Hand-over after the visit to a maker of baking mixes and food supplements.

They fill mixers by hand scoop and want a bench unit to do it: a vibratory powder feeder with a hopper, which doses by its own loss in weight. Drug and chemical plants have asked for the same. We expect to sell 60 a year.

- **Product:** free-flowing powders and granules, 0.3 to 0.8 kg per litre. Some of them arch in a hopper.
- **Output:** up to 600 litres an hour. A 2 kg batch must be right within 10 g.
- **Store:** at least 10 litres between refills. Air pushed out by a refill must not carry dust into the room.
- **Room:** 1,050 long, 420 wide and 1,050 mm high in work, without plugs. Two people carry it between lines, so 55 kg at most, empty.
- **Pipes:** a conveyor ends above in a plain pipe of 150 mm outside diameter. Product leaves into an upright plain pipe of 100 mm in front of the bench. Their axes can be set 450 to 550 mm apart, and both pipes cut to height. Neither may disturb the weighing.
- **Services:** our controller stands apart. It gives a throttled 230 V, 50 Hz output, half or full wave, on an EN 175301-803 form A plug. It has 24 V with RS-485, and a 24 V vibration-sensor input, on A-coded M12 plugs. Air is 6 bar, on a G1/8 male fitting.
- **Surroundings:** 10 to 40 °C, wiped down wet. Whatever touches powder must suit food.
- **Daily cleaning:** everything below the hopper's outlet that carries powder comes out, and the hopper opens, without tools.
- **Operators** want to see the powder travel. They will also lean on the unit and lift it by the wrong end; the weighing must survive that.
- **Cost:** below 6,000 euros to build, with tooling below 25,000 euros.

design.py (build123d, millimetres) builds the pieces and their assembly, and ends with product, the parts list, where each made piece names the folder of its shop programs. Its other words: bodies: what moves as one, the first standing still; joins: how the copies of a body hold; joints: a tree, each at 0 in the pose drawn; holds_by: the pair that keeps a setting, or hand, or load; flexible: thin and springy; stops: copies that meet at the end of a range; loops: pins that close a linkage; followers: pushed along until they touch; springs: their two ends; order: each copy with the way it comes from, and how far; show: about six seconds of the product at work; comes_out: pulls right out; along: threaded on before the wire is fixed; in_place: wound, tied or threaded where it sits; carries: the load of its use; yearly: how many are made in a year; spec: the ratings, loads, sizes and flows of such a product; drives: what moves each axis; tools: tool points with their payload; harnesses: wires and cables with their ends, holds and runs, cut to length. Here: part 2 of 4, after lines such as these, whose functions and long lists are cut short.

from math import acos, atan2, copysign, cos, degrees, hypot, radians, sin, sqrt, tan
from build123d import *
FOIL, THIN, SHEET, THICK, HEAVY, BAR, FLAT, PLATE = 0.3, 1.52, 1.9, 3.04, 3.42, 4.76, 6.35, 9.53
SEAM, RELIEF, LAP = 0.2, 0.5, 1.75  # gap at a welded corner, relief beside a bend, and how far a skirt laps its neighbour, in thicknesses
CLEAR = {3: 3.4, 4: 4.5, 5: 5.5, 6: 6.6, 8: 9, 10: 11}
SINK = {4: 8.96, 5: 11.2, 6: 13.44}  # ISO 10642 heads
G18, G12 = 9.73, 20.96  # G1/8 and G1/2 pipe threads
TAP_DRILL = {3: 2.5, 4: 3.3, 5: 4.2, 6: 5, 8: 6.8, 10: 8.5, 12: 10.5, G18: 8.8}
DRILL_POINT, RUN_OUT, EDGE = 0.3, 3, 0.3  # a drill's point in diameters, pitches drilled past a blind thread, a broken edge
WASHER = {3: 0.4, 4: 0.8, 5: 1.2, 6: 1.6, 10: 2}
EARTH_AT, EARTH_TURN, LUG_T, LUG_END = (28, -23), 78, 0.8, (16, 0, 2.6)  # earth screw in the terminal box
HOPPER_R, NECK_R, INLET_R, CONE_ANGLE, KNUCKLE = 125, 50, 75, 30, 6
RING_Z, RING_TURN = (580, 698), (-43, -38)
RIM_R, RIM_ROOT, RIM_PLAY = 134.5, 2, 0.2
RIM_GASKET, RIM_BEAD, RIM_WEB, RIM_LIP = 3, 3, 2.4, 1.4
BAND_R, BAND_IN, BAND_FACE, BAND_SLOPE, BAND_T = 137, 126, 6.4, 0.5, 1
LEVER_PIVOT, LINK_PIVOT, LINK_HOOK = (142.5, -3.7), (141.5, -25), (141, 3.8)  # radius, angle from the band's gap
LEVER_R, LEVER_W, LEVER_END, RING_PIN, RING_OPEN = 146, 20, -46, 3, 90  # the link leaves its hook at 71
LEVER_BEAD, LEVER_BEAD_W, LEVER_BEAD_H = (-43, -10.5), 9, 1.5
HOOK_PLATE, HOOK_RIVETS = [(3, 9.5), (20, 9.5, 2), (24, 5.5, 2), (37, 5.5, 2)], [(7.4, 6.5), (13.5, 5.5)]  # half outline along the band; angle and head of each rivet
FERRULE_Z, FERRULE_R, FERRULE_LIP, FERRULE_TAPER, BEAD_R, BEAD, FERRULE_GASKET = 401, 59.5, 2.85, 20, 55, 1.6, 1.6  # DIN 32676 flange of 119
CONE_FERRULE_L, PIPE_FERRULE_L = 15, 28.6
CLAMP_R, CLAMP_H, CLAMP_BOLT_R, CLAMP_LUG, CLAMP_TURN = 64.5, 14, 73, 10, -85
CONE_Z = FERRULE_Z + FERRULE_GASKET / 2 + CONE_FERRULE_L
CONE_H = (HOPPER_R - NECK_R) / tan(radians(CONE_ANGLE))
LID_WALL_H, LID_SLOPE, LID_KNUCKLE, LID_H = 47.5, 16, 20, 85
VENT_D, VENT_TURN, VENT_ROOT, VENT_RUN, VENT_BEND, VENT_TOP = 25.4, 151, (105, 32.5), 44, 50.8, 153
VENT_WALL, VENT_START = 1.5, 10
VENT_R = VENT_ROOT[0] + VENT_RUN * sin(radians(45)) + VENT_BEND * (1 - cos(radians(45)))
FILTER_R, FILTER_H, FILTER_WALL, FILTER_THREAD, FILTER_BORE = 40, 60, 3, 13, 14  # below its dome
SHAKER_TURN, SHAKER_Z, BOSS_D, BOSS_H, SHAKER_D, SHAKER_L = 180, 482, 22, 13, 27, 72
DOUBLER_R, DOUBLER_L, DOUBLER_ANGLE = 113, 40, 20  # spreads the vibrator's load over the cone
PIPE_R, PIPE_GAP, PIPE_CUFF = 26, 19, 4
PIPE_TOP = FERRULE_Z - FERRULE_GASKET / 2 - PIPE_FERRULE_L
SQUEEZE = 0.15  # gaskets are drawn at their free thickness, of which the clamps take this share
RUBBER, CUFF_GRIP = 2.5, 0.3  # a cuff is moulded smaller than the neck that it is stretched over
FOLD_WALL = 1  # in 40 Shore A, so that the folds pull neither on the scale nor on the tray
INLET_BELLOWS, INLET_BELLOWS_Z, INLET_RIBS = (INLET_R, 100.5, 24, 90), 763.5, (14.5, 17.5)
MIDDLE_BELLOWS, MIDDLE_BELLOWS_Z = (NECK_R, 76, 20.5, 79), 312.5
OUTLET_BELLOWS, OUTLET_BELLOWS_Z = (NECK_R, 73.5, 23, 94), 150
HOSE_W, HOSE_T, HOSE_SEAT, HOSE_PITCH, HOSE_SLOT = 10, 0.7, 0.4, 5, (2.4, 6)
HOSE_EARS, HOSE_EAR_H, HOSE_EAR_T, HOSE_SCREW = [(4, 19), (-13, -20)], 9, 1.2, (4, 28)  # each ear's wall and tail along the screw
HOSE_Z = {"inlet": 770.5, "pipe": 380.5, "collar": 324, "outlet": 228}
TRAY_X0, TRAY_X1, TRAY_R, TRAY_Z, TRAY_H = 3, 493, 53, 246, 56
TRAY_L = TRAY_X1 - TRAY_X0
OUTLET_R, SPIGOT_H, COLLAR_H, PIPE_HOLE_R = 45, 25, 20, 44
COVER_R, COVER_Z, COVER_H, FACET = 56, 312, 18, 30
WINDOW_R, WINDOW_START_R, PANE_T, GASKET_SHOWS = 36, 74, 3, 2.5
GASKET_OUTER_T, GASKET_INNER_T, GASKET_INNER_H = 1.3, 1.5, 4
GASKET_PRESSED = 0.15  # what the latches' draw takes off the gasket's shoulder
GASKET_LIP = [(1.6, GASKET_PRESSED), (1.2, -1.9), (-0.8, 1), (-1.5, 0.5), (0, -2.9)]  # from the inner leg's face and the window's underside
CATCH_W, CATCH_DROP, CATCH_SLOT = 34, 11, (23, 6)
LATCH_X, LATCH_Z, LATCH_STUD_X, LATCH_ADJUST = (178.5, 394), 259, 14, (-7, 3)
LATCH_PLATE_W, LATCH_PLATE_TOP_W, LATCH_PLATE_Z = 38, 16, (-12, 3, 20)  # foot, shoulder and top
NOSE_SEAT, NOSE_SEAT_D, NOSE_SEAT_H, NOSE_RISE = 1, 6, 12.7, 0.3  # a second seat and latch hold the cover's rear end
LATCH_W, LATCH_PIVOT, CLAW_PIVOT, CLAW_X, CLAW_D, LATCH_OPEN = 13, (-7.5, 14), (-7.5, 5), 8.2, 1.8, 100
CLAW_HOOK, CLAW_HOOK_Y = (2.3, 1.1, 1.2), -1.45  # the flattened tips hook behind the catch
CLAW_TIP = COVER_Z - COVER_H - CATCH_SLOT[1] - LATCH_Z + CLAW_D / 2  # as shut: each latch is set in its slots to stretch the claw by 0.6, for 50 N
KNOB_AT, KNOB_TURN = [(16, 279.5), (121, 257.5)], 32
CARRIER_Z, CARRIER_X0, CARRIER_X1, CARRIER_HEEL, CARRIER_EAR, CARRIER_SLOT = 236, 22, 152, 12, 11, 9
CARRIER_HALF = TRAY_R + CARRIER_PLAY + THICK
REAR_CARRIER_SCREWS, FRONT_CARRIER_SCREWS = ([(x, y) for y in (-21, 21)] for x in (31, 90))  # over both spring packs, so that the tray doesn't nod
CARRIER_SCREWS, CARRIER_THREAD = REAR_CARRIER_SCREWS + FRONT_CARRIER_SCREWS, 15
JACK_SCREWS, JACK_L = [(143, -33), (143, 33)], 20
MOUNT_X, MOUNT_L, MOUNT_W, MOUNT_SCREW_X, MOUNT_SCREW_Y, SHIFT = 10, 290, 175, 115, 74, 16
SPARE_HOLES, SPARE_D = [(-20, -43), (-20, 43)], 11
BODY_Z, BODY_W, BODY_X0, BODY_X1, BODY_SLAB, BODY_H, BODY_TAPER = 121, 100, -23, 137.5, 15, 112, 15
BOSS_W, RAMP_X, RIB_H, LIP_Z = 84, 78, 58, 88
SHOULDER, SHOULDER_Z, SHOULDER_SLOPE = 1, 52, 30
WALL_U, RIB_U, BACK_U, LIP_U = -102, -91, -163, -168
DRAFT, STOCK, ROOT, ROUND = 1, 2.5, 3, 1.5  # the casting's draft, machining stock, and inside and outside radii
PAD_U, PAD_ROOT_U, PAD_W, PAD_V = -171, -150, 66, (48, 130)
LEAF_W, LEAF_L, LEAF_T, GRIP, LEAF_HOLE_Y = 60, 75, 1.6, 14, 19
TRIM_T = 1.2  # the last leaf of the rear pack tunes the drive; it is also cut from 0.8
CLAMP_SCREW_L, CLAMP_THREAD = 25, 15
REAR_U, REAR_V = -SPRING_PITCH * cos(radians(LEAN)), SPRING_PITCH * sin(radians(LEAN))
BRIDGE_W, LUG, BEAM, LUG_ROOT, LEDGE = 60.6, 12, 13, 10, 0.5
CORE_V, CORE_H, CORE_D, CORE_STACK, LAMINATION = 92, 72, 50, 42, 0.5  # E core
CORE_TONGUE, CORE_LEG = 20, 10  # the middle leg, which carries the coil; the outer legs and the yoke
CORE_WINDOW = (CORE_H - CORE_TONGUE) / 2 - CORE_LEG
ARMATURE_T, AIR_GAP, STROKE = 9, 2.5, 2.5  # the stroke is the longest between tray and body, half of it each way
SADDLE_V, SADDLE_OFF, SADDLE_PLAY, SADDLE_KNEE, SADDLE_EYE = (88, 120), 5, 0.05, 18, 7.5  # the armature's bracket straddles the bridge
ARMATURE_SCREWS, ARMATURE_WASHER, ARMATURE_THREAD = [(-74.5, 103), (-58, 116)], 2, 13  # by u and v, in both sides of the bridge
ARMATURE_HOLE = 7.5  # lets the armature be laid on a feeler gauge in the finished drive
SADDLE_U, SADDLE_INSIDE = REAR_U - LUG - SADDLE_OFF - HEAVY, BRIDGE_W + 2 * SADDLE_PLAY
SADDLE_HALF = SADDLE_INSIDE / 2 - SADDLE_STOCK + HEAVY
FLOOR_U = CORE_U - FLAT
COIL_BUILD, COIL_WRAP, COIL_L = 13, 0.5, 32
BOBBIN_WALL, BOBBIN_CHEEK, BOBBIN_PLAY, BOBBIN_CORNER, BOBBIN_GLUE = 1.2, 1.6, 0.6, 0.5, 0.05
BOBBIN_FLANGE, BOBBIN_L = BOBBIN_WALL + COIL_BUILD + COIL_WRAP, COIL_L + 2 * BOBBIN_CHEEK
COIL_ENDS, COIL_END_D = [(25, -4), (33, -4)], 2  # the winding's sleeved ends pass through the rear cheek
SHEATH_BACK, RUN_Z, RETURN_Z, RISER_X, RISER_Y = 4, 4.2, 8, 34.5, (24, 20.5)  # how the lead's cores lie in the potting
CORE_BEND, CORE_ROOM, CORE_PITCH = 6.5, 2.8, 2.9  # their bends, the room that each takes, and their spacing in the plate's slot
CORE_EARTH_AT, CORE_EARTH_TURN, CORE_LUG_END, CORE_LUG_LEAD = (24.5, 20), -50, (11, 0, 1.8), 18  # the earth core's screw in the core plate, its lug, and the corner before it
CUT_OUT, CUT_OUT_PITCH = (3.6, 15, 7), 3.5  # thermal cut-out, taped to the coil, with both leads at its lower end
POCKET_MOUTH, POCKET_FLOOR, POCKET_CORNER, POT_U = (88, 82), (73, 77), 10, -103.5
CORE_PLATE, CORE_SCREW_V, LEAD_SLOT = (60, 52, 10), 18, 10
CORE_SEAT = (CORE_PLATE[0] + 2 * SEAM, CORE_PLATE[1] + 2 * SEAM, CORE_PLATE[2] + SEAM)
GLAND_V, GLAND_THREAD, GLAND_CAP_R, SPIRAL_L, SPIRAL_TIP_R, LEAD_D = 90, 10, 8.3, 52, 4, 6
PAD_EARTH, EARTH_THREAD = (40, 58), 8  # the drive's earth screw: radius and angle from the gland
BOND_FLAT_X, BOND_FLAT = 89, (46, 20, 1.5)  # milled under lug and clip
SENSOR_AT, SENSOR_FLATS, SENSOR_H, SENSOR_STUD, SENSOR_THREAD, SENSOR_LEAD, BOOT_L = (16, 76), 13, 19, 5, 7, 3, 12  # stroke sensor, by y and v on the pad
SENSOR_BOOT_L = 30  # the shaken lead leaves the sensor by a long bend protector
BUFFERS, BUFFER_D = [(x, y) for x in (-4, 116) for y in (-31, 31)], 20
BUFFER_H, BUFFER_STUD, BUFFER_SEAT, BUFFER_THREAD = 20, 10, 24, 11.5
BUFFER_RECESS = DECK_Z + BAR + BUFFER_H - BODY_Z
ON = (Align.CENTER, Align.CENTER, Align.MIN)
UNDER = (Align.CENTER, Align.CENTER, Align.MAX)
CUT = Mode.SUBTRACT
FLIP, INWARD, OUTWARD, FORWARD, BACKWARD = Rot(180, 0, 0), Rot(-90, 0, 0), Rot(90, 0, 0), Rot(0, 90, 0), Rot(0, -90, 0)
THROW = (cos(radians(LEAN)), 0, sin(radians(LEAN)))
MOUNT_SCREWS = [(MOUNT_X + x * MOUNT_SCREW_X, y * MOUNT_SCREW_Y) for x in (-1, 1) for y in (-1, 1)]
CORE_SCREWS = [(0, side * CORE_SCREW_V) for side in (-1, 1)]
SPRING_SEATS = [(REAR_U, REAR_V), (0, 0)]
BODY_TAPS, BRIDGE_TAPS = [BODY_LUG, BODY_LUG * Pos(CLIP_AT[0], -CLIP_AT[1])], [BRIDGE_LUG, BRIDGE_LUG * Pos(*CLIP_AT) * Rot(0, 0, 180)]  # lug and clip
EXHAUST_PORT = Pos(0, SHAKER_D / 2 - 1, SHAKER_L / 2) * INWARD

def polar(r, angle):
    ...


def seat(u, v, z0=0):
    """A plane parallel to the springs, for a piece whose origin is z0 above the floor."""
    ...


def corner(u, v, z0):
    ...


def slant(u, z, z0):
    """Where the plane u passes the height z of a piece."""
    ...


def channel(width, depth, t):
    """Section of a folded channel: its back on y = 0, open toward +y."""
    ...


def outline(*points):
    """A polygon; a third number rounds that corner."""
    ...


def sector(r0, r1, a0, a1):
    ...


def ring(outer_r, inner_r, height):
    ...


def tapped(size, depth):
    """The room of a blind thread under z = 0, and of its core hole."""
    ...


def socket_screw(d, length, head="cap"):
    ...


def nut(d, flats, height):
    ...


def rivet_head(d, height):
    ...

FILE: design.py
# Hopper

def spun_funnel(small_r, large_r, z0, z1, z2, z3):
    """A neck from z0 to z1, which may have no length, a cone to z2 and a cylinder to z3."""
    step, bore = THIN * tan(radians(CONE_ANGLE / 2)), small_r - THIN
    neck = [(bore, z1 + step, KNUCKLE + THIN), (bore, z0), (small_r, z0), (small_r, z1, KNUCKLE)] if z0 < z1 else [(small_r - THIN / cos(radians(CONE_ANGLE)), z1), (small_r, z1)]
    with BuildPart() as part:
        with BuildSketch(Plane.XZ):
            add(outline(*neck, (large_r, z2, KNUCKLE + THIN), (large_r, z3), (large_r - THIN, z3), (large_r - THIN, z2 + step, KNUCKLE)))
        revolve(axis=Axis.Z)
    return part.part


def make_cone():
    return spun_funnel(NECK_R, HOPPER_R, 0, 0, CONE_H, RING_Z[0] - RIM_GASKET / 2 - CONE_Z)


def make_feed_pipe():
    return spun_funnel(PIPE_R, NECK_R, TRAY_Z + THIN + PIPE_GAP - PIPE_TOP, (PIPE_R - NECK_R) / tan(radians(CONE_ANGLE)) - PIPE_CUFF, -PIPE_CUFF, 0)


def make_barrel():
    return ring(HOPPER_R, HOPPER_R - THIN, RING_Z[1] - RING_Z[0] - RIM_GASKET)


def make_lid():
    neck_z = LID_WALL_H + (HOPPER_R - INLET_R) * tan(radians(LID_SLOPE))
    step = THIN * tan(radians(45 - LID_SLOPE / 2))
    with BuildPart() as part:
        with BuildSketch(Plane.XZ):
            add(outline((HOPPER_R, 0), (HOPPER_R, LID_WALL_H, LID_KNUCKLE), (INLET_R, neck_z, 2 * THIN), (INLET_R, LID_H), (INLET_R - THIN, LID_H),
                        (INLET_R - THIN, neck_z - step, 3 * THIN), (HOPPER_R - THIN, LID_WALL_H - step, LID_KNUCKLE - THIN), (HOPPER_R - THIN, 0)))
        revolve(axis=Axis.Z)
        with Locations(Rot(0, 0, VENT_TURN) * Pos(VENT_ROOT[0], 0, VENT_ROOT[1]) * Rot(0, 45, 0)):
            Cylinder(VENT_D / 2 + SEAM, 2 * LID_KNUCKLE, align=ON, mode=CUT)
    return part.part


def make_vent_pipe():
    with BuildPart() as part:
        with BuildLine(Plane.XZ) as path:
            run = Line(polar(VENT_START, 45), polar(VENT_RUN, 45))
            bend = TangentArc(run @ 1, (VENT_R - VENT_ROOT[0], (VENT_RUN + VENT_BEND) * sin(radians(45))), tangent=run % 1)
            Line(bend @ 1, (VENT_R - VENT_ROOT[0], VENT_TOP - VENT_ROOT[1]))
        with BuildSketch(Plane((VENT_R - VENT_ROOT[0], 0, VENT_TOP - VENT_ROOT[1]))):
            Circle(VENT_D / 2)
            Circle(VENT_D / 2 - VENT_WALL, mode=CUT)
        sweep(path=path.wire())
    return part.part


def make_vent_filter():
    with BuildPart() as part:
        with BuildSketch(Plane.XZ):
            inner_r, inner_h = FILTER_R - FILTER_WALL, FILTER_H - FILTER_WALL
            add(outline((FILTER_BORE / 2, -FILTER_THREAD), (G12 / 2, -FILTER_THREAD), (G12 / 2, 0), (FILTER_R, 0, 6), (FILTER_R, FILTER_H, FILTER_R - 1), (0, FILTER_H),  # G1/2 male
                        (0, inner_h), (inner_r, inner_h, inner_r - 1), (inner_r, FILTER_WALL, FILTER_WALL), (FILTER_BORE / 2, FILTER_WALL)))
        revolve(axis=Axis.Z)
    return part.part


def flank(r):
    """Half the inside height of the clamp band at a radius."""
    return BAND_FACE + (BAND_R - BAND_T - r) * BAND_SLOPE


def make_rim():
    bore, root = HOPPER_R + RIM_PLAY, HOPPER_R + RIM_ROOT
    with BuildPart() as part:
        with BuildSketch(Plane.XZ) as section:
            add(outline((bore, 0), (RIM_R, 0), (RIM_R, flank(RIM_R) - RIM_GASKET / 2, 1), (root, flank(root) - RIM_GASKET / 2), (bore, flank(root) - RIM_GASKET / 2)))
            chamfer(section.vertices().group_by(Axis.X)[0].sort_by(Axis.Y)[-1], EDGE)  # lead-in for the shell
        revolve(axis=Axis.Z)
    return part.part


def make_rim_gasket():
    with BuildPart() as part:
        with BuildSketch(Plane.XZ):  # only the bead at the bore is squeezed; the lips centre both rims
            with Locations((HOPPER_R - THIN, 0)):
                Rectangle(RIM_BEAD, RIM_GASKET / (1 - SQUEEZE), align=(Align.MIN, Align.CENTER))
                Rectangle(RIM_R - HOPPER_R + THIN, RIM_WEB, align=(Align.MIN, Align.CENTER))
            with Locations((RIM_R, 0)):
                Rectangle(RIM_LIP, 3 * RIM_GASKET, align=(Align.MIN, Align.CENTER))
        revolve(axis=Axis.Z)
    return part.part


def make_ring_band():
    lift, inner = BAND_T * hypot(1, BAND_SLOPE), BAND_R - BAND_T
    half = [(inner, BAND_FACE), (BAND_IN, flank(BAND_IN)), (BAND_IN, flank(BAND_IN) + lift), (BAND_R, flank(BAND_R) + lift, 2)]
    hook_r, hook_angle = LINK_HOOK
    with BuildPart() as part:
        with BuildSketch(Plane.XZ.rotated((0, 0, 1))):
            add(outline(*half, *[(p[0], -p[1], *p[2:]) for p in half[::-1]]))
        revolve(axis=Axis.Z, revolution_arc=358)
        # Lever bracket and its pin
        extrude(sector(inner + 0.5, BAND_R + 1, -14, -1.2), 6.5, both=True)
        with BuildSketch(Plane.XY.offset(5.5), Plane.XY.offset(-8.6)):
            add(sector(inner + 0.5, LEVER_PIVOT[0], LEVER_PIVOT[1] - 1.2, LEVER_PIVOT[1] + 1.2))
            with Locations(polar(*LEVER_PIVOT)):
                Circle(3.2)
        extrude(amount=3.1)
        with Locations(polar(*LEVER_PIVOT)):
            Cylinder(RING_PIN / 2, LEVER_W)
        # Catch with two hooks, riveted to the band
        with BuildPart():
            extrude(sector(inner + 0.5, BAND_R + 1.2, 0, 30), LEVER_W, both=True)
            extrude(Plane.YZ * outline(*HOOK_PLATE, *[(p[0], -p[1], *p[2:]) for p in HOOK_PLATE[::-1]]), 2 * BAND_R, mode=Mode.INTERSECT)
        with BuildSketch(Plane.XY.offset(8), Plane.XY.offset(-9.5)):
            with Locations(Rot(0, 0, hook_angle)):
                add(outline((BAND_R, -6), (hook_r + 4.5, -6, 3), (hook_r + 4.5, 4, 1), (hook_r + 1.6, 4), (hook_r + 1.6, -RING_PIN / 2, 1.4),
                            (hook_r - 1.6, -RING_PIN / 2, 1.4), (hook_r - 1.6, 12), (BAND_R, 12)))
        extrude(amount=1.5)
        for angle, d in HOOK_RIVETS:
            with Locations(Rot(0, 0, angle) * Pos(BAND_R + 1, 0) * FORWARD):
                add(rivet_head(d, 1.4))
    return part.part


def make_ring_lever():
    wall = 1.2
    with BuildPart() as part:
        with BuildSketch():
            add(sector(BAND_R, LEVER_R, LEVER_END, -16))
            add(sector(BAND_R + 2, LEVER_R, -16, LEVER_PIVOT[1]))
            with Locations(polar(*LEVER_PIVOT)):
                Circle(3.6)
            with Locations(polar(*LEVER_PIVOT), polar(*LINK_PIVOT)):
                Circle(RING_PIN / 2 + 0.05, mode=CUT)
        extrude(amount=LEVER_W / 2, both=True)
        with BuildSketch():
            add(sector(BAND_IN, LEVER_R - wall, LEVER_END - 1, 0))
            add(sector(BAND_IN, LEVER_R + 2, -7, 0))
        extrude(amount=LEVER_W / 2 - wall, both=True, mode=CUT)
        with BuildPart() as bead:  # stiffening bead
            with BuildSketch(Plane.YZ.rotated((0, 0, sum(LEVER_BEAD) / 2))):
                SlotOverall(2 * LEVER_R * sin(radians(LEVER_BEAD[1] - LEVER_BEAD[0]) / 2), LEVER_BEAD_W)
            extrude(amount=2 * LEVER_R)
            extrude(sector(LEVER_R - wall / 2, LEVER_R + LEVER_BEAD_H, LEVER_END, 0), LEVER_W, both=True, mode=Mode.INTERSECT)
            fillet(bead.faces().sort_by(SortBy.AREA)[-1].edges(), LEVER_BEAD_H)
        with BuildSketch(Plane(Rot(0, 0, LEVER_END + 0.3) * Pos(LEVER_R - 0.8, 0) * Rot(0, 0, -25) * OUTWARD)):  # thumb tab
            add(outline((0, -LEVER_W / 2), (11, -LEVER_W / 2, 9.5), (11, LEVER_W / 2, 9.5), (0, LEVER_W / 2)))
        extrude(amount=wall)
    return part.part


def make_ring_link():
    inside, strap = LEVER_W / 2 + 0.3, 1.5
    with BuildPart() as part:
        with BuildSketch(Plane.XY.offset(inside), Plane.XY.offset(-inside - strap)):
            with BuildLine(mode=Mode.PRIVATE):
                bow = RadiusArc(polar(*LINK_HOOK), polar(*LINK_PIVOT), LINK_PIVOT[0])
            SlotArc(bow, 7)
        extrude(amount=strap)
        with Locations(polar(*LINK_PIVOT), polar(*LINK_HOOK)):
            Cylinder(RING_PIN / 2, 2 * inside)
            with Locations(*[side * Pos(0, 0, inside + strap) for side in (Location(), FLIP)]):
                add(rivet_head(6, 1.6))
    return part.part


def ferrule_back(r):
    return FERRULE_LIP + (FERRULE_R - r) * tan(radians(FERRULE_TAPER))


def ferrule(length):
    with BuildPart() as part:
        with BuildSketch(Plane.XZ):  # DIN 32676: flange 119, 20 degree back, gasket groove on 110
            add(outline((NECK_R - THIN, 0), (FERRULE_R, 0), (FERRULE_R, FERRULE_LIP, 0.8), (NECK_R, ferrule_back(NECK_R), 2), (NECK_R, length), (NECK_R - THIN, length)))
            with Locations((BEAD_R, 0)):
                Circle(BEAD, mode=CUT)
        revolve(axis=Axis.Z)
    return part.part


def make_cone_ferrule():
    return ferrule(CONE_FERRULE_L)


def make_pipe_ferrule():
    return ferrule(PIPE_FERRULE_L)


def make_ferrule_gasket():
    with BuildPart() as part:
        with BuildSketch(Plane.XZ):
            with Locations((NECK_R - THIN, 0)):
                Rectangle(FERRULE_R - NECK_R + THIN, FERRULE_GASKET / (1 - SQUEEZE), align=(Align.MIN, Align.CENTER))
            with Locations((BEAD_R, 0)):
                SlotOverall((FERRULE_GASKET + 2 * BEAD) / (1 - SQUEEZE), 2 * BEAD, rotation=90)
        revolve(axis=Axis.Z)
    return part.part


def clamp_half(lug):
    """Half a sanitary clamp on the +y side, with a fork toward +x and a hinge eye toward -x."""
    mouth, root = NECK_R + 4, FERRULE_R + 1
    groove = [(r, FERRULE_GASKET / 2 + ferrule_back(r)) for r in (mouth, root)]
    with BuildPart() as part:
        with BuildSketch(Plane.XZ):
            add(outline((mouth, -CLAMP_H / 2), (CLAMP_R, -CLAMP_H / 2, 6), (CLAMP_R, CLAMP_H / 2, 6), (mouth, CLAMP_H / 2), *groove, *[(r, -z) for r, z in groove[::-1]]))
        revolve(axis=Axis.Z, revolution_arc=180)
        extrude(outline((root + 1, 0), (CLAMP_BOLT_R + 7, 0), (CLAMP_BOLT_R + 7, lug, 2), (root + 1, lug)), CLAMP_H / 2 - 0.5, both=True)
        extrude(outline((-root - 1, 0), (-CLAMP_R - 9, 0), (-CLAMP_R - 9, 12, 5), (-root - 1, 12)), 3, both=True)
        Box(3 * CLAMP_R, 3, CLAMP_H, mode=CUT)
        with Locations((CLAMP_BOLT_R + 2, 0)):
            Box(13, 40, 8.4, mode=CUT)
    return part.part


def make_ferrule_jaw():
    return clamp_half(CLAMP_LUG)


def make_ferrule_clamp():
    with BuildPart() as part:
        add(clamp_half(CLAMP_LUG + 6), rotation=(180, 0, 0))
        with Locations((CLAMP_BOLT_R, -CLAMP_LUG)):  # eye bolt M8
            Cylinder(6, 8.2)
            Cylinder(4, 2 * CLAMP_LUG + 24, rotation=(-90, 0, 0), align=ON)
        with BuildSketch(Plane.XY.offset(3.2), Plane.XY.offset(-6.2)):  # hinge links
            with Locations((-CLAMP_R - 5, 0)):
                SlotOverall(23, 10, rotation=90)
        extrude(amount=3)
        with Locations((CLAMP_BOLT_R, -CLAMP_LUG), (-CLAMP_R - 5, -6)):
            Cylinder(2.5, CLAMP_H)
            with Locations(*[side * Pos(0, 0, CLAMP_H / 2) for side in (Location(), FLIP)]):
                add(rivet_head(7, 2))
    return part.part


def make_wing_nut():
    with BuildPart() as part:
        with BuildSketch(Plane.XZ):
            add(outline((0, 0), (7.5, 0), (7.5, 4), (6, 7), (6, 32, 3), (0, 32)))
        revolve(axis=Axis.Z)
        with BuildSketch(Plane.XZ):
            add(outline((0, 16), (5, 16), (23, 40, 3), (23, 50, 2), (9, 50, 2), (3, 33), (0, 33)))
            mirror(about=Plane.YZ)
        extrude(amount=2.2, both=True)
        Cylinder(4, 27, align=ON, mode=CUT)
    return part.part


def make_shaker_doubler():
    with BuildPart() as part:
        extrude(sector(DOUBLER_R, DOUBLER_R + THICK, -90, DOUBLER_ANGLE - 90), DOUBLER_L, dir=(0, 0, 1))
    return part.part


def make_shaker_boss():
    with BuildPart() as part:
        Cylinder(BOSS_D / 2, BOSS_H, align=ON)
        chamfer(part.edges().sort_by(Axis.Z)[-1], 0.5)
        Hole(4)  # M8
    return part.part


def make_piston_vibrator():
    with BuildPart() as part:
        Cylinder(SHAKER_D / 2, SHAKER_L, align=ON)
        chamfer(part.edges().filter_by(GeomType.CIRCLE), 1.5)
        Cylinder(4, 10, align=UNDER)
        with Locations((0, 0, SHAKER_L)):
            Hole(G18 / 2, 8)
        with Locations(EXHAUST_PORT):
            Cylinder(5, 2, align=ON, mode=CUT)
            Hole(2.5, 5)  # M5
    return part.part


def make_silencer():
    with BuildPart() as part:
        with BuildSketch(Plane.XZ):
            add(outline((1.25, -4), (2.5, -4), (2.5, 3), (3.5, 3), (2.5, 13, 1), (0, 13), (0, 11), (1.25, 11)))
        revolve(axis=Axis.Z)
        add(nut(4, 8, 3))
    return part.part


def fold_section(neck, crest, half, length, blend):
    """Half a solid of two necks and one round fold."""
    out = neck + blend - (crest - half)
    rise = sqrt((half + blend) ** 2 - out**2)
    with BuildSketch() as section:
        with BuildLine():
            Polyline((0, 0), (0, length / 2), (neck, length / 2), (neck, rise))
            root = TangentArc((neck, rise), (crest - half + out * half / (half + blend), rise * half / (half + blend)), tangent=(0, -1))
            mirror(about=Plane.XZ)
            ThreePointArc(root @ 1, (crest, 0), ((root @ 1).X, -(root @ 1).Y))
        make_face()
    return section.sketch


def bellows(neck, crest, half, length, *seats, ribs=()):
    with BuildPart() as part:
        with BuildSketch(Plane.XZ.shift_origin((0, 0, length / 2))):
            add(fold_section(neck + RUBBER, crest, half, length, 1.5))
            with Locations((crest - 0.2, 0), *[(neck + RUBBER - 0.1, z - length / 2) for z in ribs]):
                Circle(0.5)  # parting bead, and ribs of the cuff
            with Locations(*[(neck + RUBBER, z - length / 2) for z in seats]):
                Rectangle(2 * HOSE_SEAT, HOSE_W, mode=CUT)  # seat of a hose clamp
            add(fold_section(neck - CUFF_GRIP, crest - FOLD_WALL, half - FOLD_WALL, length, 1.5 + RUBBER), mode=CUT)
        revolve(axis=Axis.Z)
    return part.part


def make_inlet_bellows():
    return bellows(*INLET_BELLOWS, HOSE_Z["inlet"] - INLET_BELLOWS_Z, ribs=INLET_RIBS)


def make_middle_bellows():
    return bellows(*MIDDLE_BELLOWS, HOSE_Z["pipe"] - MIDDLE_BELLOWS_Z, HOSE_Z["collar"] - MIDDLE_BELLOWS_Z)


def make_outlet_bellows():
    return bellows(*OUTLET_BELLOWS, HOSE_Z["outlet"] - OUTLET_BELLOWS_Z)

def hose_clamp(neck):
    """A perforated band, whose two folded ears toward +x are drawn together by a screw."""
    r = neck + RUBBER - HOSE_SEAT
    step, blank = degrees(HOSE_PITCH / r), degrees((HOSE_PITCH - HOSE_EARS[1][1]) / r)
    count = int((360 - 2 * blank) / step) + 1
    with BuildPart() as part:
        with Locations((0, 0, -HOSE_W / 2)):
            add(ring(r + HOSE_T, r, HOSE_W))
        with PolarLocations(r, count, blank, count * step):
            Box(4, *HOSE_SLOT, mode=CUT)
        for wall, tail in HOSE_EARS:
            with BuildPart():
                with BuildSketch():
                    add(outline((r - 4, wall), (r + HOSE_EAR_H, wall, 1), (r + HOSE_EAR_H, (2 * wall + tail) / 3, 2), (r - 2, tail), (r - 4, tail)))
                    Circle(r + HOSE_SEAT, mode=CUT)
                extrude(amount=HOSE_W / 2 + 0.5, both=True)
                with Locations((r, wall + copysign(HOSE_EAR_T + HOSE_W, tail))):
                    Box(3 * HOSE_EAR_H, 2 * HOSE_W, HOSE_W + 1 - 2 * HOSE_EAR_T, mode=CUT)
        with Locations(Pos(r + HOSE_EAR_H / 2, HOSE_EARS[0][0] + HOSE_EAR_T) * INWARD):
            add(socket_screw(*HOSE_SCREW))
    return part.part


# Drive

def make_mounting_plate():
    with BuildPart() as part:
        with BuildSketch():
            with Locations((MOUNT_X, 0)):
                RectangleRounded(MOUNT_L, MOUNT_W, 4)
            with Locations(*MOUNT_SCREWS):
                SlotOverall(2 * SHIFT + 5, CLEAR[5], mode=CUT)
            with Locations(*SPARE_HOLES):
                Circle(SPARE_D / 2, mode=CUT)
        extrude(amount=BAR)
        with Locations(*[Pos(x, y) * FLIP for x, y in BUFFERS]):
            CounterSinkHole(CLEAR[6] / 2, SINK[6] / 2, counter_sink_angle=90)
    return part.part


def make_isolator():
    """A rubber buffer with an M6 stud above and a socket, one diameter deep, below."""
    with BuildPart() as part:
        Cylinder(BUFFER_D / 2, BUFFER_H, align=ON)
        Cylinder(3, BUFFER_H + BUFFER_STUD, align=ON)
        Cylinder(3, 6, align=ON, mode=CUT)
    return part.part


def drafted(width, *points):
    """A side view, drawn with draft from the parting at y = 0 to the near side."""
    with BuildPart() as part:
        with BuildSketch(Plane.XZ):
            add(outline(*points))
        extrude(amount=width / 2, taper=DRAFT)
    return part.part


def cast_boss(width, *points):
    with BuildPart() as part:
        add(drafted(width, *points))
        fillet(part.faces().sort_by(Axis.Y)[0].edges(), ROUND)
    return part.part


def housing(width):
    """The near half of the slab and of the leaning magnet housing, which narrows toward the back."""
    wall = lambda u, z: slant(u, z, BODY_Z)
    back, front = wall(LIP_U, BODY_H)[0], BODY_X1 + 40
    with BuildPart() as part:
        add(drafted(width, (BODY_X0, -STOCK, ROOT), (front, -STOCK, ROOT), (front, BODY_SLAB, ROOT), (*wall(RIB_U, BODY_SLAB), 7), (*wall(RIB_U, RIB_H), ROOT),
                    (*wall(WALL_U, RIB_H), ROOT), (*wall(WALL_U, BODY_H), ROOT), (back, BODY_H, ROOT), (*wall(LIP_U, LIP_Z), ROOT), (*wall(BACK_U, LIP_Z), ROOT)))
        extrude(outline((back, 0), (2 * front, 0), (2 * front, -width / 2), (BODY_X0 + 5, -width / 2, 10), (back, BODY_TAPER - width / 2)), 2 * BODY_H, both=True, mode=Mode.INTERSECT)
        side = part.faces().filter_by(lambda face: face.normal_at().Y < -0.9)
        fillet([edge for edge in side.edges() if side.edges().count(edge) == 1], ROUND)
    return part.part


def drive_casting():
    """The outside of the drive body as cast, with stock on the underside, the spring seats and the pad."""
    wall, at = lambda u, z: slant(u, z, BODY_Z), lambda u, v: corner(u, v, BODY_Z)
    back, crest, sunk, beyond = wall(LIP_U, BODY_H)[0], at(STOCK, GRIP + 1), BODY_SLAB / 2, BODY_X1 + 20
    rise, foot = (crest[1] - BODY_SLAB) / (crest[0] - RAMP_X), BODY_SLAB - BODY_W / 2 * tan(radians(DRAFT))
    with BuildPart() as part:
        # The housing's sides step in over a shoulder, a little below the top of the ribs
        add(housing(BODY_W))
        split(bisect_by=Plane((0, -BODY_W / 2, SHOULDER_Z), z_dir=(0, -cos(radians(SHOULDER_SLOPE)), sin(radians(SHOULDER_SLOPE)))), keep=Keep.BOTTOM)
        add(housing(BODY_W - 2 * SHOULDER))
        # Rear spring seat, and the pad for the gland and the screws
        for boss in (cast_boss(BOSS_W, wall(WALL_U, sunk), wall(REAR_U + STOCK, sunk), (*wall(REAR_U + STOCK, crest[1]), ROOT), wall(WALL_U, crest[1])),
                     cast_boss(PAD_W, at(PAD_ROOT_U, PAD_V[0]), *[(*at(PAD_U - STOCK, v), ROOT) for v in PAD_V], at(PAD_ROOT_U, PAD_V[1]))):
            add(boss)
            fillet(part.edges(Select.NEW), ROOT)
        # Ramp of the front spring seat, with a cove along its foot
        with BuildPart():
            extrude(Plane.YZ * outline((0, sunk), (-BODY_W / 2 + ROUND, sunk), (-BODY_W / 2 + ROUND, foot), (-BOSS_W / 2, foot, ROOT), (-BOSS_W / 2, RIB_H), (0, RIB_H)), beyond)
            add(drafted(BODY_W, (RAMP_X - sunk / rise, sunk), (beyond, sunk), (beyond, BODY_SLAB + (beyond - RAMP_X) * rise)), mode=Mode.INTERSECT)
        # Nose
        with BuildPart(mode=Mode.INTERSECT) as nose:
            add(drafted(BODY_W + 2, (2 * back, -BODY_H), (BODY_X1, -BODY_H), (BODY_X1, BODY_SLAB + 1), wall(STOCK, 2 * BODY_H), (2 * back, 2 * BODY_H)))
            fillet(nose.faces().sort_by(Axis.Y)[0].edges().sort_by(Axis.X)[-1], 5)
        mirror(about=Plane.XZ)
    return part.part


def magnet_pocket():
    """The cored room for the magnet; it leaves a rib at each side of the housing's step."""
    with BuildPart() as part:
        for u, size in ((FLOOR_U + STOCK, POCKET_FLOOR), (RIB_U + 1, POCKET_MOUTH)):
            with BuildSketch(seat(u, CORE_V, BODY_Z)):
                RectangleRounded(*size, POCKET_CORNER)
        loft(ruled=True)
        fillet(part.faces().sort_by(Axis((0, 0, 0), THROW))[0].edges(), ROOT)
    return part.part


def core_seat():
    """The milled recess in the pocket's floor that locates the core's plate."""
    with BuildPart() as part:
        with BuildSketch(seat(FLOOR_U, CORE_V, BODY_Z)):
            RectangleRounded(*CORE_SEAT)
        extrude(amount=2 * STOCK)
    return part.part


PAD_EARTH_AT = (polar(*PAD_EARTH)[0], GLAND_V + polar(*PAD_EARTH)[1])


def make_drive_body():
    with BuildPart() as part:
        add(drive_casting())
        add(magnet_pocket(), mode=CUT)
        add(core_seat(), mode=CUT)
        # Underside with the isolators' seats
        split(bisect_by=Plane.XY)
        with Locations(*[Pos(x, y, BUFFER_RECESS) * FLIP for x, y in BUFFERS]):
            Cylinder(BUFFER_SEAT / 2, BUFFER_RECESS, align=ON, mode=CUT)
            add(tapped(6, BUFFER_THREAD), mode=CUT)
        # Spring seats, each with a ledge under the leaves
        for u, v in SPRING_SEATS:
            with Locations(seat(u, v - LEDGE, BODY_Z)):
                Box(BODY_W, 2 * GRIP, 4 * STOCK, align=(Align.CENTER, Align.MIN, Align.MIN), mode=CUT)
            with Locations(seat(u, v + GRIP / 2, BODY_Z)):
                with GridLocations(2 * LEAF_HOLE_Y, 0, 2, 1):
                    add(tapped(6, CLAMP_THREAD), mode=CUT)
        # Pad for the gland, the core's screws, the earth screw and the stroke sensor
        with Locations(seat(PAD_U, 0, BODY_Z)):
            with Locations((0, sum(PAD_V) / 2)):
                Box(BODY_W, PAD_V[1] - PAD_V[0] + 2 * ROOT, 2 * STOCK, align=UNDER, mode=CUT)
            with Locations((0, GLAND_V)):
                Cylinder(6, GLAND_THREAD, align=ON, mode=CUT)  # M12 x 1.5
                Cylinder(TAP_DRILL[12] / 2, POT_U - PAD_U, align=ON, mode=CUT)
            with Locations(*[(y, CORE_V + v) for y, v in CORE_SCREWS]):
                Cylinder(CLEAR[5] / 2, POT_U - PAD_U, align=ON, mode=CUT)
            for at, size, depth in ((PAD_EARTH_AT, 4, EARTH_THREAD), (SENSOR_AT, 6, SENSOR_THREAD)):
                with Locations(Pos(*at) * FLIP):
                    add(tapped(size, depth), mode=CUT)
        # Flat on the far side for the tray's bond
        with BuildSketch(Plane.XZ.offset(-BODY_W / 2)):
            with Locations((BOND_FLAT_X, BODY_SLAB / 2)):
                SlotOverall(*BOND_FLAT[:2])
        extrude(amount=BOND_FLAT[2], mode=CUT)
        with Locations(*BODY_TAPS):
            add(tapped(4, EARTH_THREAD), mode=CUT)
    return part.part


def make_magnet_core(legs=CORE_D):
    with BuildPart() as part:
        with BuildSketch(Plane.YZ):
            Rectangle(CORE_H, legs, align=ON[1:])
            with Locations((0, CORE_LEG)):
                with GridLocations(CORE_TONGUE + CORE_WINDOW, 0, 2, 1):
                    Rectangle(CORE_WINDOW, legs, align=ON[1:], mode=CUT)
        extrude(amount=CORE_STACK / 2, both=True)
    return part.part


def make_core_plate():
    """It takes the core's screws; its long edges are welded across all laminations of the yoke."""
    with BuildPart() as part:
        with BuildSketch():
            RectangleRounded(*CORE_PLATE)
            with Locations((CORE_PLATE[0] / 2, GLAND_V - CORE_V)):  # the lead's cores pass behind the yoke
                SlotCenterToCenter(CORE_PLATE[0], LEAD_SLOT, mode=CUT)
        extrude(amount=FLAT)
        with Locations(*CORE_SCREWS):
            Hole(2.5)  # M5
        with Locations(CORE_EARTH_AT):
            Hole(1.5)  # M3
    return part.part


def coil_section(build):
    """The outline at a distance from the core's middle leg."""
    with BuildSketch() as section:
        RectangleRounded(CORE_STACK + BOBBIN_PLAY + 2 * build, CORE_TONGUE + BOBBIN_PLAY + 2 * build, BOBBIN_CORNER + build)
    return section.sketch


def make_coil():
    with BuildPart() as part:
        extrude(coil_section(BOBBIN_WALL + COIL_BUILD), COIL_L)
        extrude(coil_section(BOBBIN_WALL), COIL_L, mode=CUT)
    return part.part


def make_coil_wrap():
    with BuildPart() as part:
        extrude(coil_section(BOBBIN_FLANGE), COIL_L)
        extrude(coil_section(BOBBIN_WALL + COIL_BUILD), COIL_L, mode=CUT)
    return part.part


def make_bobbin():
    """A tube of glass cloth and epoxy; a cheek is bonded over each end."""
    with BuildPart() as part:
        extrude(coil_section(BOBBIN_WALL), BOBBIN_L)
        extrude(coil_section(0), BOBBIN_L, mode=CUT)
    return part.part


def make_bobbin_cheek():
    with BuildPart() as part:
        extrude(coil_section(BOBBIN_FLANGE), BOBBIN_CHEEK)
        extrude(coil_section(BOBBIN_WALL + BOBBIN_GLUE), BOBBIN_CHEEK, mode=CUT)
        with Locations(*COIL_ENDS):
            Hole(COIL_END_D / 2)
    return part.part


def make_thermal_cut_out():
    with BuildPart() as part:
        Box(*CUT_OUT, align=(Align.MIN, Align.CENTER, Align.MAX))
    return part.part


# From the core plate's seat: the cut-out, the earth lug, and the corners of the wires that the potting holds
COIL_Z, SLOT_Y = FLAT + CORE_LEG + BOBBIN_CHEEK, GLAND_V - CORE_V
CUT_OUT_AT = ((CORE_STACK + BOBBIN_PLAY) / 2 + BOBBIN_FLANGE, 0, COIL_Z + COIL_L)
CORE_LUG = Pos(*CORE_EARTH_AT, FLAT + WASHER[3]) * Rot(0, 0, CORE_EARTH_TURN)
(START_X, START_Y), (FINISH_X, FINISH_Y) = COIL_ENDS


def in_slot(lane):
    """A core leaves the jacket, and takes its lane under the yoke."""
    return [(0, SLOT_Y, -SHEATH_BACK), (0, SLOT_Y, RUN_Z), (1.5 * CORE_BEND, SLOT_Y + lane * CORE_PITCH, RUN_Z)]


def riser(k, foot_z):
    """A wire climbs past the coil's corner to one of the cut-out's leads."""
    x, z = CUT_OUT_AT[0] + CUT_OUT[0] / 2, CUT_OUT_AT[2] - CUT_OUT[2] / 2 + (0.5 - k) * CUT_OUT_PITCH
    return [(RISER_X, -RISER_Y[k], foot_z), (x, -RISER_Y[k], z), (x, -CUT_OUT[1] / 2, z)]


POTTED_CORES = {
    "L": [*in_slot(-1), (RISER_X, SLOT_Y - CORE_PITCH, RUN_Z), *riser(0, RUN_Z)],
    "N": [*in_slot(0)[:2], (START_X, SLOT_Y, RUN_Z), (START_X, START_Y, COIL_Z - CORE_BEND / 2), (START_X, START_Y, COIL_Z - BOBBIN_CHEEK)],
    "PE": [*in_slot(1), (3 * CORE_BEND, SLOT_Y + CORE_PITCH, RUN_Z), *[(CORE_LUG * Pos(x) * Pos(*CORE_LUG_END)).position for x in (CORE_LUG_LEAD, 0)]],
    "COIL": [(FINISH_X, FINISH_Y, COIL_Z - BOBBIN_CHEEK), (FINISH_X, FINISH_Y, RETURN_Z), *riser(1, RETURN_Z)],
}


def laid(corners):
    return Wire(FilletPolyline(*corners, radius=CORE_BEND).edges())


def make_potting():
    paths = [laid(corners) for corners in POTTED_CORES.values()]
    with BuildPart() as part:
        with Locations(seat(FLOOR_U, CORE_V, BODY_Z).location.inverse()):
            add(magnet_pocket())
        split(bisect_by=Plane.XY.offset(POT_U - FLOOR_U), keep=Keep.BOTTOM)
        with BuildSketch():  # glue fills the plate's play in its seat
            RectangleRounded(*CORE_PLATE)
        extrude(amount=FLAT, mode=CUT)
        with Locations((0, 0, FLAT)):
            add(make_magnet_core(), mode=CUT)
        extrude(Plane.XY.offset(FLAT + CORE_LEG) * coil_section(BOBBIN_FLANGE), BOBBIN_L, mode=CUT)
        with Locations(CUT_OUT_AT):
            add(make_thermal_cut_out(), mode=CUT)
        with BuildSketch(Plane(CORE_LUG).offset(-WASHER[3])):
            SlotCenterPoint((CORE_LUG_END[0] / 2, 0), (0, 0), 6.4)
        extrude(amount=4.5, mode=CUT)
        for path in paths:
            with BuildSketch(Plane(path @ 0, z_dir=path % 0)):
                Circle(CORE_ROOM / 2)
            sweep(path=path, mode=CUT)
    return part.part


def make_stroke_sensor():
    r = SENSOR_FLATS / 2 - 0.5
    with BuildPart() as part:
        with BuildSketch(Plane.XZ):  # M6 stud, case, and the lead's boot
            add(outline((0, -SENSOR_STUD), (3, -SENSOR_STUD), (3, 0), (r, 0), (r, SENSOR_H, 1), (4, SENSOR_H), (SENSOR_LEAD / 2 + 1, SENSOR_H + SENSOR_BOOT_L), (0, SENSOR_H + SENSOR_BOOT_L)))
        revolve(axis=Axis.Z)
        add(nut(8, SENSOR_FLATS, 8))
    return part.part


def clamp_strip(t):
    with BuildPart() as part:
        Box(LEAF_W, GRIP, t, align=ON)
        with GridLocations(2 * LEAF_HOLE_Y, 0, 2, 1):
            Hole(CLEAR[6] / 2)
    return part.part


def make_clamp_bar():
    return clamp_strip(BAR)


def make_spring_spacer():
    return clamp_strip(FOIL)


def leaf(t):
    with BuildPart() as part:
        Box(LEAF_W, LEAF_L, t, align=ON)
        with GridLocations(2 * LEAF_HOLE_Y, LEAF_L - GRIP, 2, 2):
            Hole(CLEAR[6] / 2)
    return part.part


def make_leaf_spring():
    return leaf(LEAF_T)


def make_trim_leaf():
    return leaf(TRIM_T)


ARMATURE_TAPS = [Pos(seat(u, v, CARRIER_Z).origin) * side * Pos(0, 0, BRIDGE_W / 2) for side in (OUTWARD, INWARD) for u, v in ARMATURE_SCREWS]


def make_spring_bridge():
    edge, foot = lambda u, z: slant(u, z, CARRIER_Z), lambda u, v: corner(u, v + LEAF_L - GRIP, CARRIER_Z)
    with BuildPart() as part:
        with BuildSketch(Plane.XZ):
            add(outline(edge(REAR_U - LUG, 0), foot(REAR_U - LUG, REAR_V), foot(REAR_U, REAR_V), (*edge(REAR_U, -BEAM), LUG_ROOT), (*edge(-LUG, -BEAM), LUG_ROOT), foot(-LUG, 0), foot(0, 0), edge(0, 0)))
        extrude(amount=BRIDGE_W / 2, both=True)
        with Locations(*[seat(u, v + LEAF_L - GRIP / 2, CARRIER_Z) for u, v in SPRING_SEATS]):
            with GridLocations(2 * LEAF_HOLE_Y, 0, 2, 1):
                Cylinder(3, LUG, align=UNDER, mode=CUT)  # M6
        with Locations(*ARMATURE_TAPS):
            add(tapped(5, ARMATURE_THREAD), mode=CUT)
        with Locations(*REAR_CARRIER_SCREWS):
            add(tapped(6, CARRIER_THREAD), mode=CUT)
        with Locations(*FRONT_CARRIER_SCREWS):
            Hole(3, BEAM + LUG_ROOT)  # M6
        with Locations(*BRIDGE_TAPS):
            add(tapped(4, EARTH_THREAD), mode=CUT)
    return part.part


def make_armature():
    with BuildPart() as part:
        Box(CORE_STACK, CORE_H, ARMATURE_T, align=ON)
    return part.part


SADDLE_HOLES = [(v - CORE_V, u - SADDLE_U) for u, v in ARMATURE_SCREWS]


def saddle_cheek():
    """A cheek of the armature's bracket: x runs up along the springs, and y forward from the armature."""
    low, high = (v - CORE_V for v in SADDLE_V)
    (x, y), eye = SADDLE_HOLES[1], SADDLE_EYE
    return outline((low, 0), (high, 0), (high, SADDLE_KNEE, THICK), (x + eye, y - eye / 2, eye), (x + eye, y + eye, eye), (x - eye / 2, y + eye, eye), (low, SADDLE_KNEE, THICK))


def make_armature_bracket():
    """Both edges of its web are welded across all laminations of the armature."""
    with BuildPart() as part:
        with BuildSketch(Plane.XZ):
            add(channel(2 * SADDLE_HALF, CORE_D, HEAVY))
        extrude(amount=CORE_H, both=True)
        extrude(Plane.YZ * saddle_cheek(), SADDLE_HALF + HEAVY, both=True, mode=Mode.INTERSECT)
        with Locations((0, 0, 2 * HEAVY)):  # the cheeks are milled down to the bends
            Box(SADDLE_INSIDE, 2 * CORE_H, CORE_D, align=ON, mode=CUT)
        with Locations(*[Pos(0, *at) * FORWARD for at in SADDLE_HOLES]):
            Hole(ARMATURE_HOLE / 2)
    return part.part


def ring_terminal(stud, barrel, barrel_l, end):
    with BuildPart() as part:
        with BuildSketch():
            Circle(stud)
            Rectangle(end[0] - barrel_l + 2, 0.8 * barrel, align=(Align.MIN, Align.CENTER))
            Circle(stud / 2 + 0.15, mode=CUT)
        extrude(amount=LUG_T)
        with Locations(Pos(*end) * FORWARD):
            Cylinder(barrel / 2, barrel_l, align=UNDER)
    return part.part


def make_earth_lug():
    return ring_terminal(4, 5, 9, LUG_END)


def make_core_lug():
    return ring_terminal(3, 3.4, 6, CORE_LUG_END)


def carrier_side():
    """The tray's studs slide into slots that open forward."""
    (x0, z0), (x1, z1) = [(x, z - CARRIER_Z) for x, z in KNOB_AT]
    half, ear = CARRIER_SLOT / 2, CARRIER_EAR
    return outline((CARRIER_X0, 0), (CARRIER_X1, 0), (CARRIER_X1, z1 - half, 2), (x1 - 4, z1 - half, 4), (x1 - 4, z1 + half, 4), (x1 + ear, z1 + half, 2), (x1 + ear, z0 - half, 2),
                   (x0 - 4, z0 - half, 4), (x0 - 4, z0 + half, 4), (x0 + ear, z0 + half, 2), (x0 + ear, z0 + ear, 2), (x0 - ear, z0 + ear, 4), (x0 - ear, z0 - ear, 4), (CARRIER_X0, CARRIER_HEEL, 4))


def make_carrier():
    with BuildPart() as part:
        with BuildSketch(Plane.YZ):
            add(channel(2 * CARRIER_HALF, TRAY_H, THICK))
        extrude(amount=CARRIER_X1)
        extrude(Plane.XZ * carrier_side(), CARRIER_HALF + THICK, both=True, mode=Mode.INTERSECT)
        with Locations(*CARRIER_SCREWS):
            Hole(CLEAR[6] / 2)
        with Locations(*JACK_SCREWS):
            Hole(3)  # M6
    return part.part


# Tray

def trough_floor():
    """The floor runs on into both round ends, with a relief at the bends."""
    with BuildSketch() as floor:
        with Locations((TRAY_L / 2, 0)):
            SlotCenterToCenter(TRAY_L, 2 * (TRAY_R - THIN))
            Rectangle(TRAY_L + 3 * SEAM, 2 * TRAY_R, mode=CUT)
            Rectangle(TRAY_L + 3 * SEAM, 2 * (TRAY_R - 2 * THIN))
    return floor.sketch


def make_trough():
    with BuildPart() as part:
        with BuildSketch(Plane.YZ):
            add(channel(2 * TRAY_R, TRAY_H, THIN))
        extrude(amount=TRAY_L)
        extrude(trough_floor(), THIN)
        with Locations((TRAY_L, 0)):
            Hole(OUTLET_R)
    return part.part


def make_tray_end():
    with BuildPart() as part:
        extrude(sector(TRAY_R - THIN, TRAY_R, -90, 90), TRAY_H, dir=(0, 0, 1))
    return part.part


def make_spigot():
    return ring(NECK_R, NECK_R - THIN, SPIGOT_H)


def make_collar():
    return ring(NECK_R, NECK_R - THIN, COLLAR_H)


def make_nose_seat():
    with BuildPart() as part:
        with BuildSketch():
            with Locations((0, -NOSE_SEAT)):
                Rectangle(LATCH_PLATE_W, NOSE_SEAT_D, align=ON[1:])
            with Locations((0, TRAY_R)):
                Circle(TRAY_R, mode=CUT)
        extrude(amount=NOSE_SEAT_H / 2, both=True)
    return part.part


COVER_FLAT = COVER_R - 2 * THIN
FACET_ROOT, FACET_W = (2 * r * tan(radians(FACET / 2)) - SEAM for r in (COVER_FLAT, COVER_R - THIN))
COVER_ENDS = [(TRAY_L, 0), (0, 180)]
COVER_CORNERS = [Pos(x, 0) * Rot(0, 0, turn + (k + 0.5) * FACET - 90) for x, turn in COVER_ENDS for k in range(180 // FACET)]
SKIRTS = [(TRAY_L / 2, turn, TRAY_L) for turn in (90, 270)] + [(x, turn + k * FACET - 90, 0) for x, turn in COVER_ENDS for k in range(1, 180 // FACET)]
CATCHES = [(x - TRAY_X0, turn, CATCH_W) for x in LATCH_X for turn in (90, 270)] + [(x, turn, FACET_W) for x, turn in COVER_ENDS]


def cover_plan(half_width):
    return outline(*[tuple((place * Pos(half_width / cos(radians(FACET / 2)), 0)).position)[:2] for place in COVER_CORNERS])


def cover_openings():
    with BuildSketch() as openings:
        with Locations((TRAY_L / 2, 0)):
            SlotCenterToCenter(TRAY_L, 2 * WINDOW_R)
        with Locations((-TRAY_X0, 0)):
            Circle(WINDOW_START_R, mode=CUT)
            fillet(openings.vertices().group_by(Axis.X)[0], 2)
            Circle(PIPE_HOLE_R)
    return openings.sketch


def make_cover():
    root, inside = (r / cos(radians(FACET / 2)) for r in (COVER_FLAT, COVER_R - THIN))
    seam = [(root, SEAM / 2), (inside, SEAM / 2), (inside + 2 * THIN, SEAM / 2 + 2 * THIN * tan(radians(FACET / 2)))]
    with BuildPart() as part:
        for inset, mode in ((0, Mode.ADD), (THIN, CUT)):
            with BuildPart(mode=mode) as skin:
                extrude(Plane.XY.offset(-inset) * cover_plan(COVER_R - inset), -COVER_H + inset)
                fillet(skin.edges().group_by(Axis.Z)[-1], 2 * THIN - inset)
        extrude(cover_openings(), -THIN, mode=CUT)
        for x, turn, width in CATCHES:
            with Locations(Pos(x, 0) * Rot(0, 0, turn) * Pos(COVER_R - THIN / 2, 0, -COVER_H)):
                Box(THIN, width, CATCH_DROP, align=UNDER)
                Box(THIN, *CATCH_SLOT, align=UNDER, mode=CUT)
        with BuildSketch():  # the facets' mitred weld seams are drawn unfilled
            with Locations(*COVER_CORNERS):
                add(outline(*seam, *[(x, -y) for x, y in reversed(seam)]))
        extrude(amount=-COVER_H - CATCH_DROP, mode=CUT)
    return part.part


def make_window():
    with BuildPart() as part:
        with BuildSketch():
            with Locations((TRAY_L / 2, 0)):
                SlotCenterToCenter(TRAY_L, 2 * (COVER_R - 2 * THIN - SEAM))
            with Locations((-TRAY_X0, 0)):
                Circle(PIPE_HOLE_R, mode=CUT)
        extrude(amount=PANE_T)
    return part.part


def make_cover_gasket():
    """A U section over the tray's rim, which lies at z = 0. The latches press the window on its shoulder, and a soft lip seals."""
    rim = TRAY_Z + TRAY_H
    shoulder, outer_leg = COVER_Z - THIN - PANE_T - rim, rim - COVER_Z + COVER_H + GASKET_SHOWS
    outside, wall, inside = TRAY_R + GASKET_OUTER_T, TRAY_R - THIN, TRAY_R - THIN - GASKET_INNER_T
    section = Plane.YZ * outline((TRAY_R, 0), (TRAY_R, -outer_leg), (outside, -outer_leg), (outside, shoulder + GASKET_PRESSED), *[(inside + r, shoulder + z) for r, z in GASKET_LIP],
                                 (inside, -GASKET_INNER_H), (wall, -GASKET_INNER_H), (wall, 0))
    with BuildPart() as part:
        extrude(section, TRAY_L, dir=(1, 0, 0))
        revolve(section.faces(), Axis.Z, 180)
        with Locations((TRAY_L, 0)):
            add(part.part, rotation=(0, 0, 180))
    return part.part


def make_latch_plate():
    half = list(zip((LATCH_PLATE_W / 2, LATCH_PLATE_W / 2, LATCH_PLATE_TOP_W / 2), LATCH_PLATE_Z))
    with BuildPart() as part:
        with BuildSketch(Plane.XZ) as face:
            add(outline(*half, *[(-x, z) for x, z in half[::-1]]))
            fillet(face.vertices(), 2)
            with Locations(*[(side * LATCH_STUD_X, sum(LATCH_ADJUST) / 2) for side in (-1, 1)]):
                SlotCenterToCenter(LATCH_ADJUST[1] - LATCH_ADJUST[0], CLEAR[4], rotation=90, mode=CUT)
        extrude(amount=SHEET)
    return part.part


def make_latch_base():
    (y, z), half = LATCH_PIVOT, LATCH_W / 2 - 1.2
    with BuildPart() as part:
        with BuildSketch(Plane.YZ):
            add(outline((-SHEET, -6), (-SHEET, z + 3), (y - 3, z + 3, 2.5), (y - 3, z - 3, 2.5), (-SHEET - 1, z - 6), (-SHEET - 1, -6)))
        extrude(amount=half, both=True)
        with Locations((0, -SHEET - 1, z)):
            Box(2 * half - 2, 20, 20, align=(Align.CENTER, Align.MAX, Align.CENTER), mode=CUT)
        with Locations(Pos(0, y, z) * FORWARD):
            Cylinder(1.25, LATCH_W)
    return part.part


def make_latch_lever():
    y, z = LATCH_PIVOT
    with BuildPart() as part:
        with BuildSketch(Plane.YZ):
            add(outline((-14, z + 3, 2), (-13, -12, 2), (-7, -12, 2), (-SHEET, -3), (-SHEET, 4), (y + 3.5, z - 3), (y + 3.5, z + 3, 2)))
            with Locations(LATCH_PIVOT):
                Circle(1.3, mode=CUT)
            with Locations(CLAW_PIVOT, (CLAW_PIVOT[0], -1)):
                Circle(CLAW_D / 2 + 0.05, mode=CUT)
        extrude(amount=LATCH_W / 2, both=True)
        with BuildSketch(Plane.YZ):
            add(outline((0, -14), (0, z + 4), (-16, z + 4), (-16, z - 4), (-12.8, z - 4), (-12, -14)))
        extrude(amount=LATCH_W / 2 - 1, both=True, mode=CUT)
        with BuildSketch(Plane.XZ):
            with Locations((0, -12)):
                RectangleRounded(LATCH_W, 4 * z, 2.5, align=ON[1:])
        extrude(amount=20, mode=Mode.INTERSECT)
        with Locations(Pos(0, -13, -7) * OUTWARD):
            Cylinder(1.6, 4, mode=CUT)
    return part.part


def make_latch_claw():
    width, t, depth = CLAW_HOOK
    end, back, top, foot = CLAW_HOOK_Y + t / 4, CLAW_HOOK_Y + t, CLAW_TIP + CLAW_D / 2, CLAW_TIP - CLAW_D / 2 - depth
    with BuildPart() as part:
        for x in (-CLAW_X, CLAW_X):
            with BuildLine(Plane.YZ.offset(x)) as path:
                tip = Line((end, CLAW_TIP), (-3, CLAW_TIP))
                TangentArc(tip @ 1, CLAW_PIVOT, tangent=tip % 1)
            with BuildSketch(Plane((x, end, CLAW_TIP), z_dir=(0, 1, 0))):
                Circle(CLAW_D / 2 - 0.01)
            sweep(path=path.wire())
            with BuildSketch(Plane.YZ.offset(x)):
                add(outline((CLAW_HOOK_Y, top), (back, top, t / 2), (back, foot, t / 3), (CLAW_HOOK_Y, foot, t / 3)))
            extrude(amount=width / 2, both=True)
        with Locations(Pos(0, *CLAW_PIVOT) * FORWARD):
            Cylinder(CLAW_D / 2, 2 * CLAW_X + CLAW_D + SEAM)
    return part.part
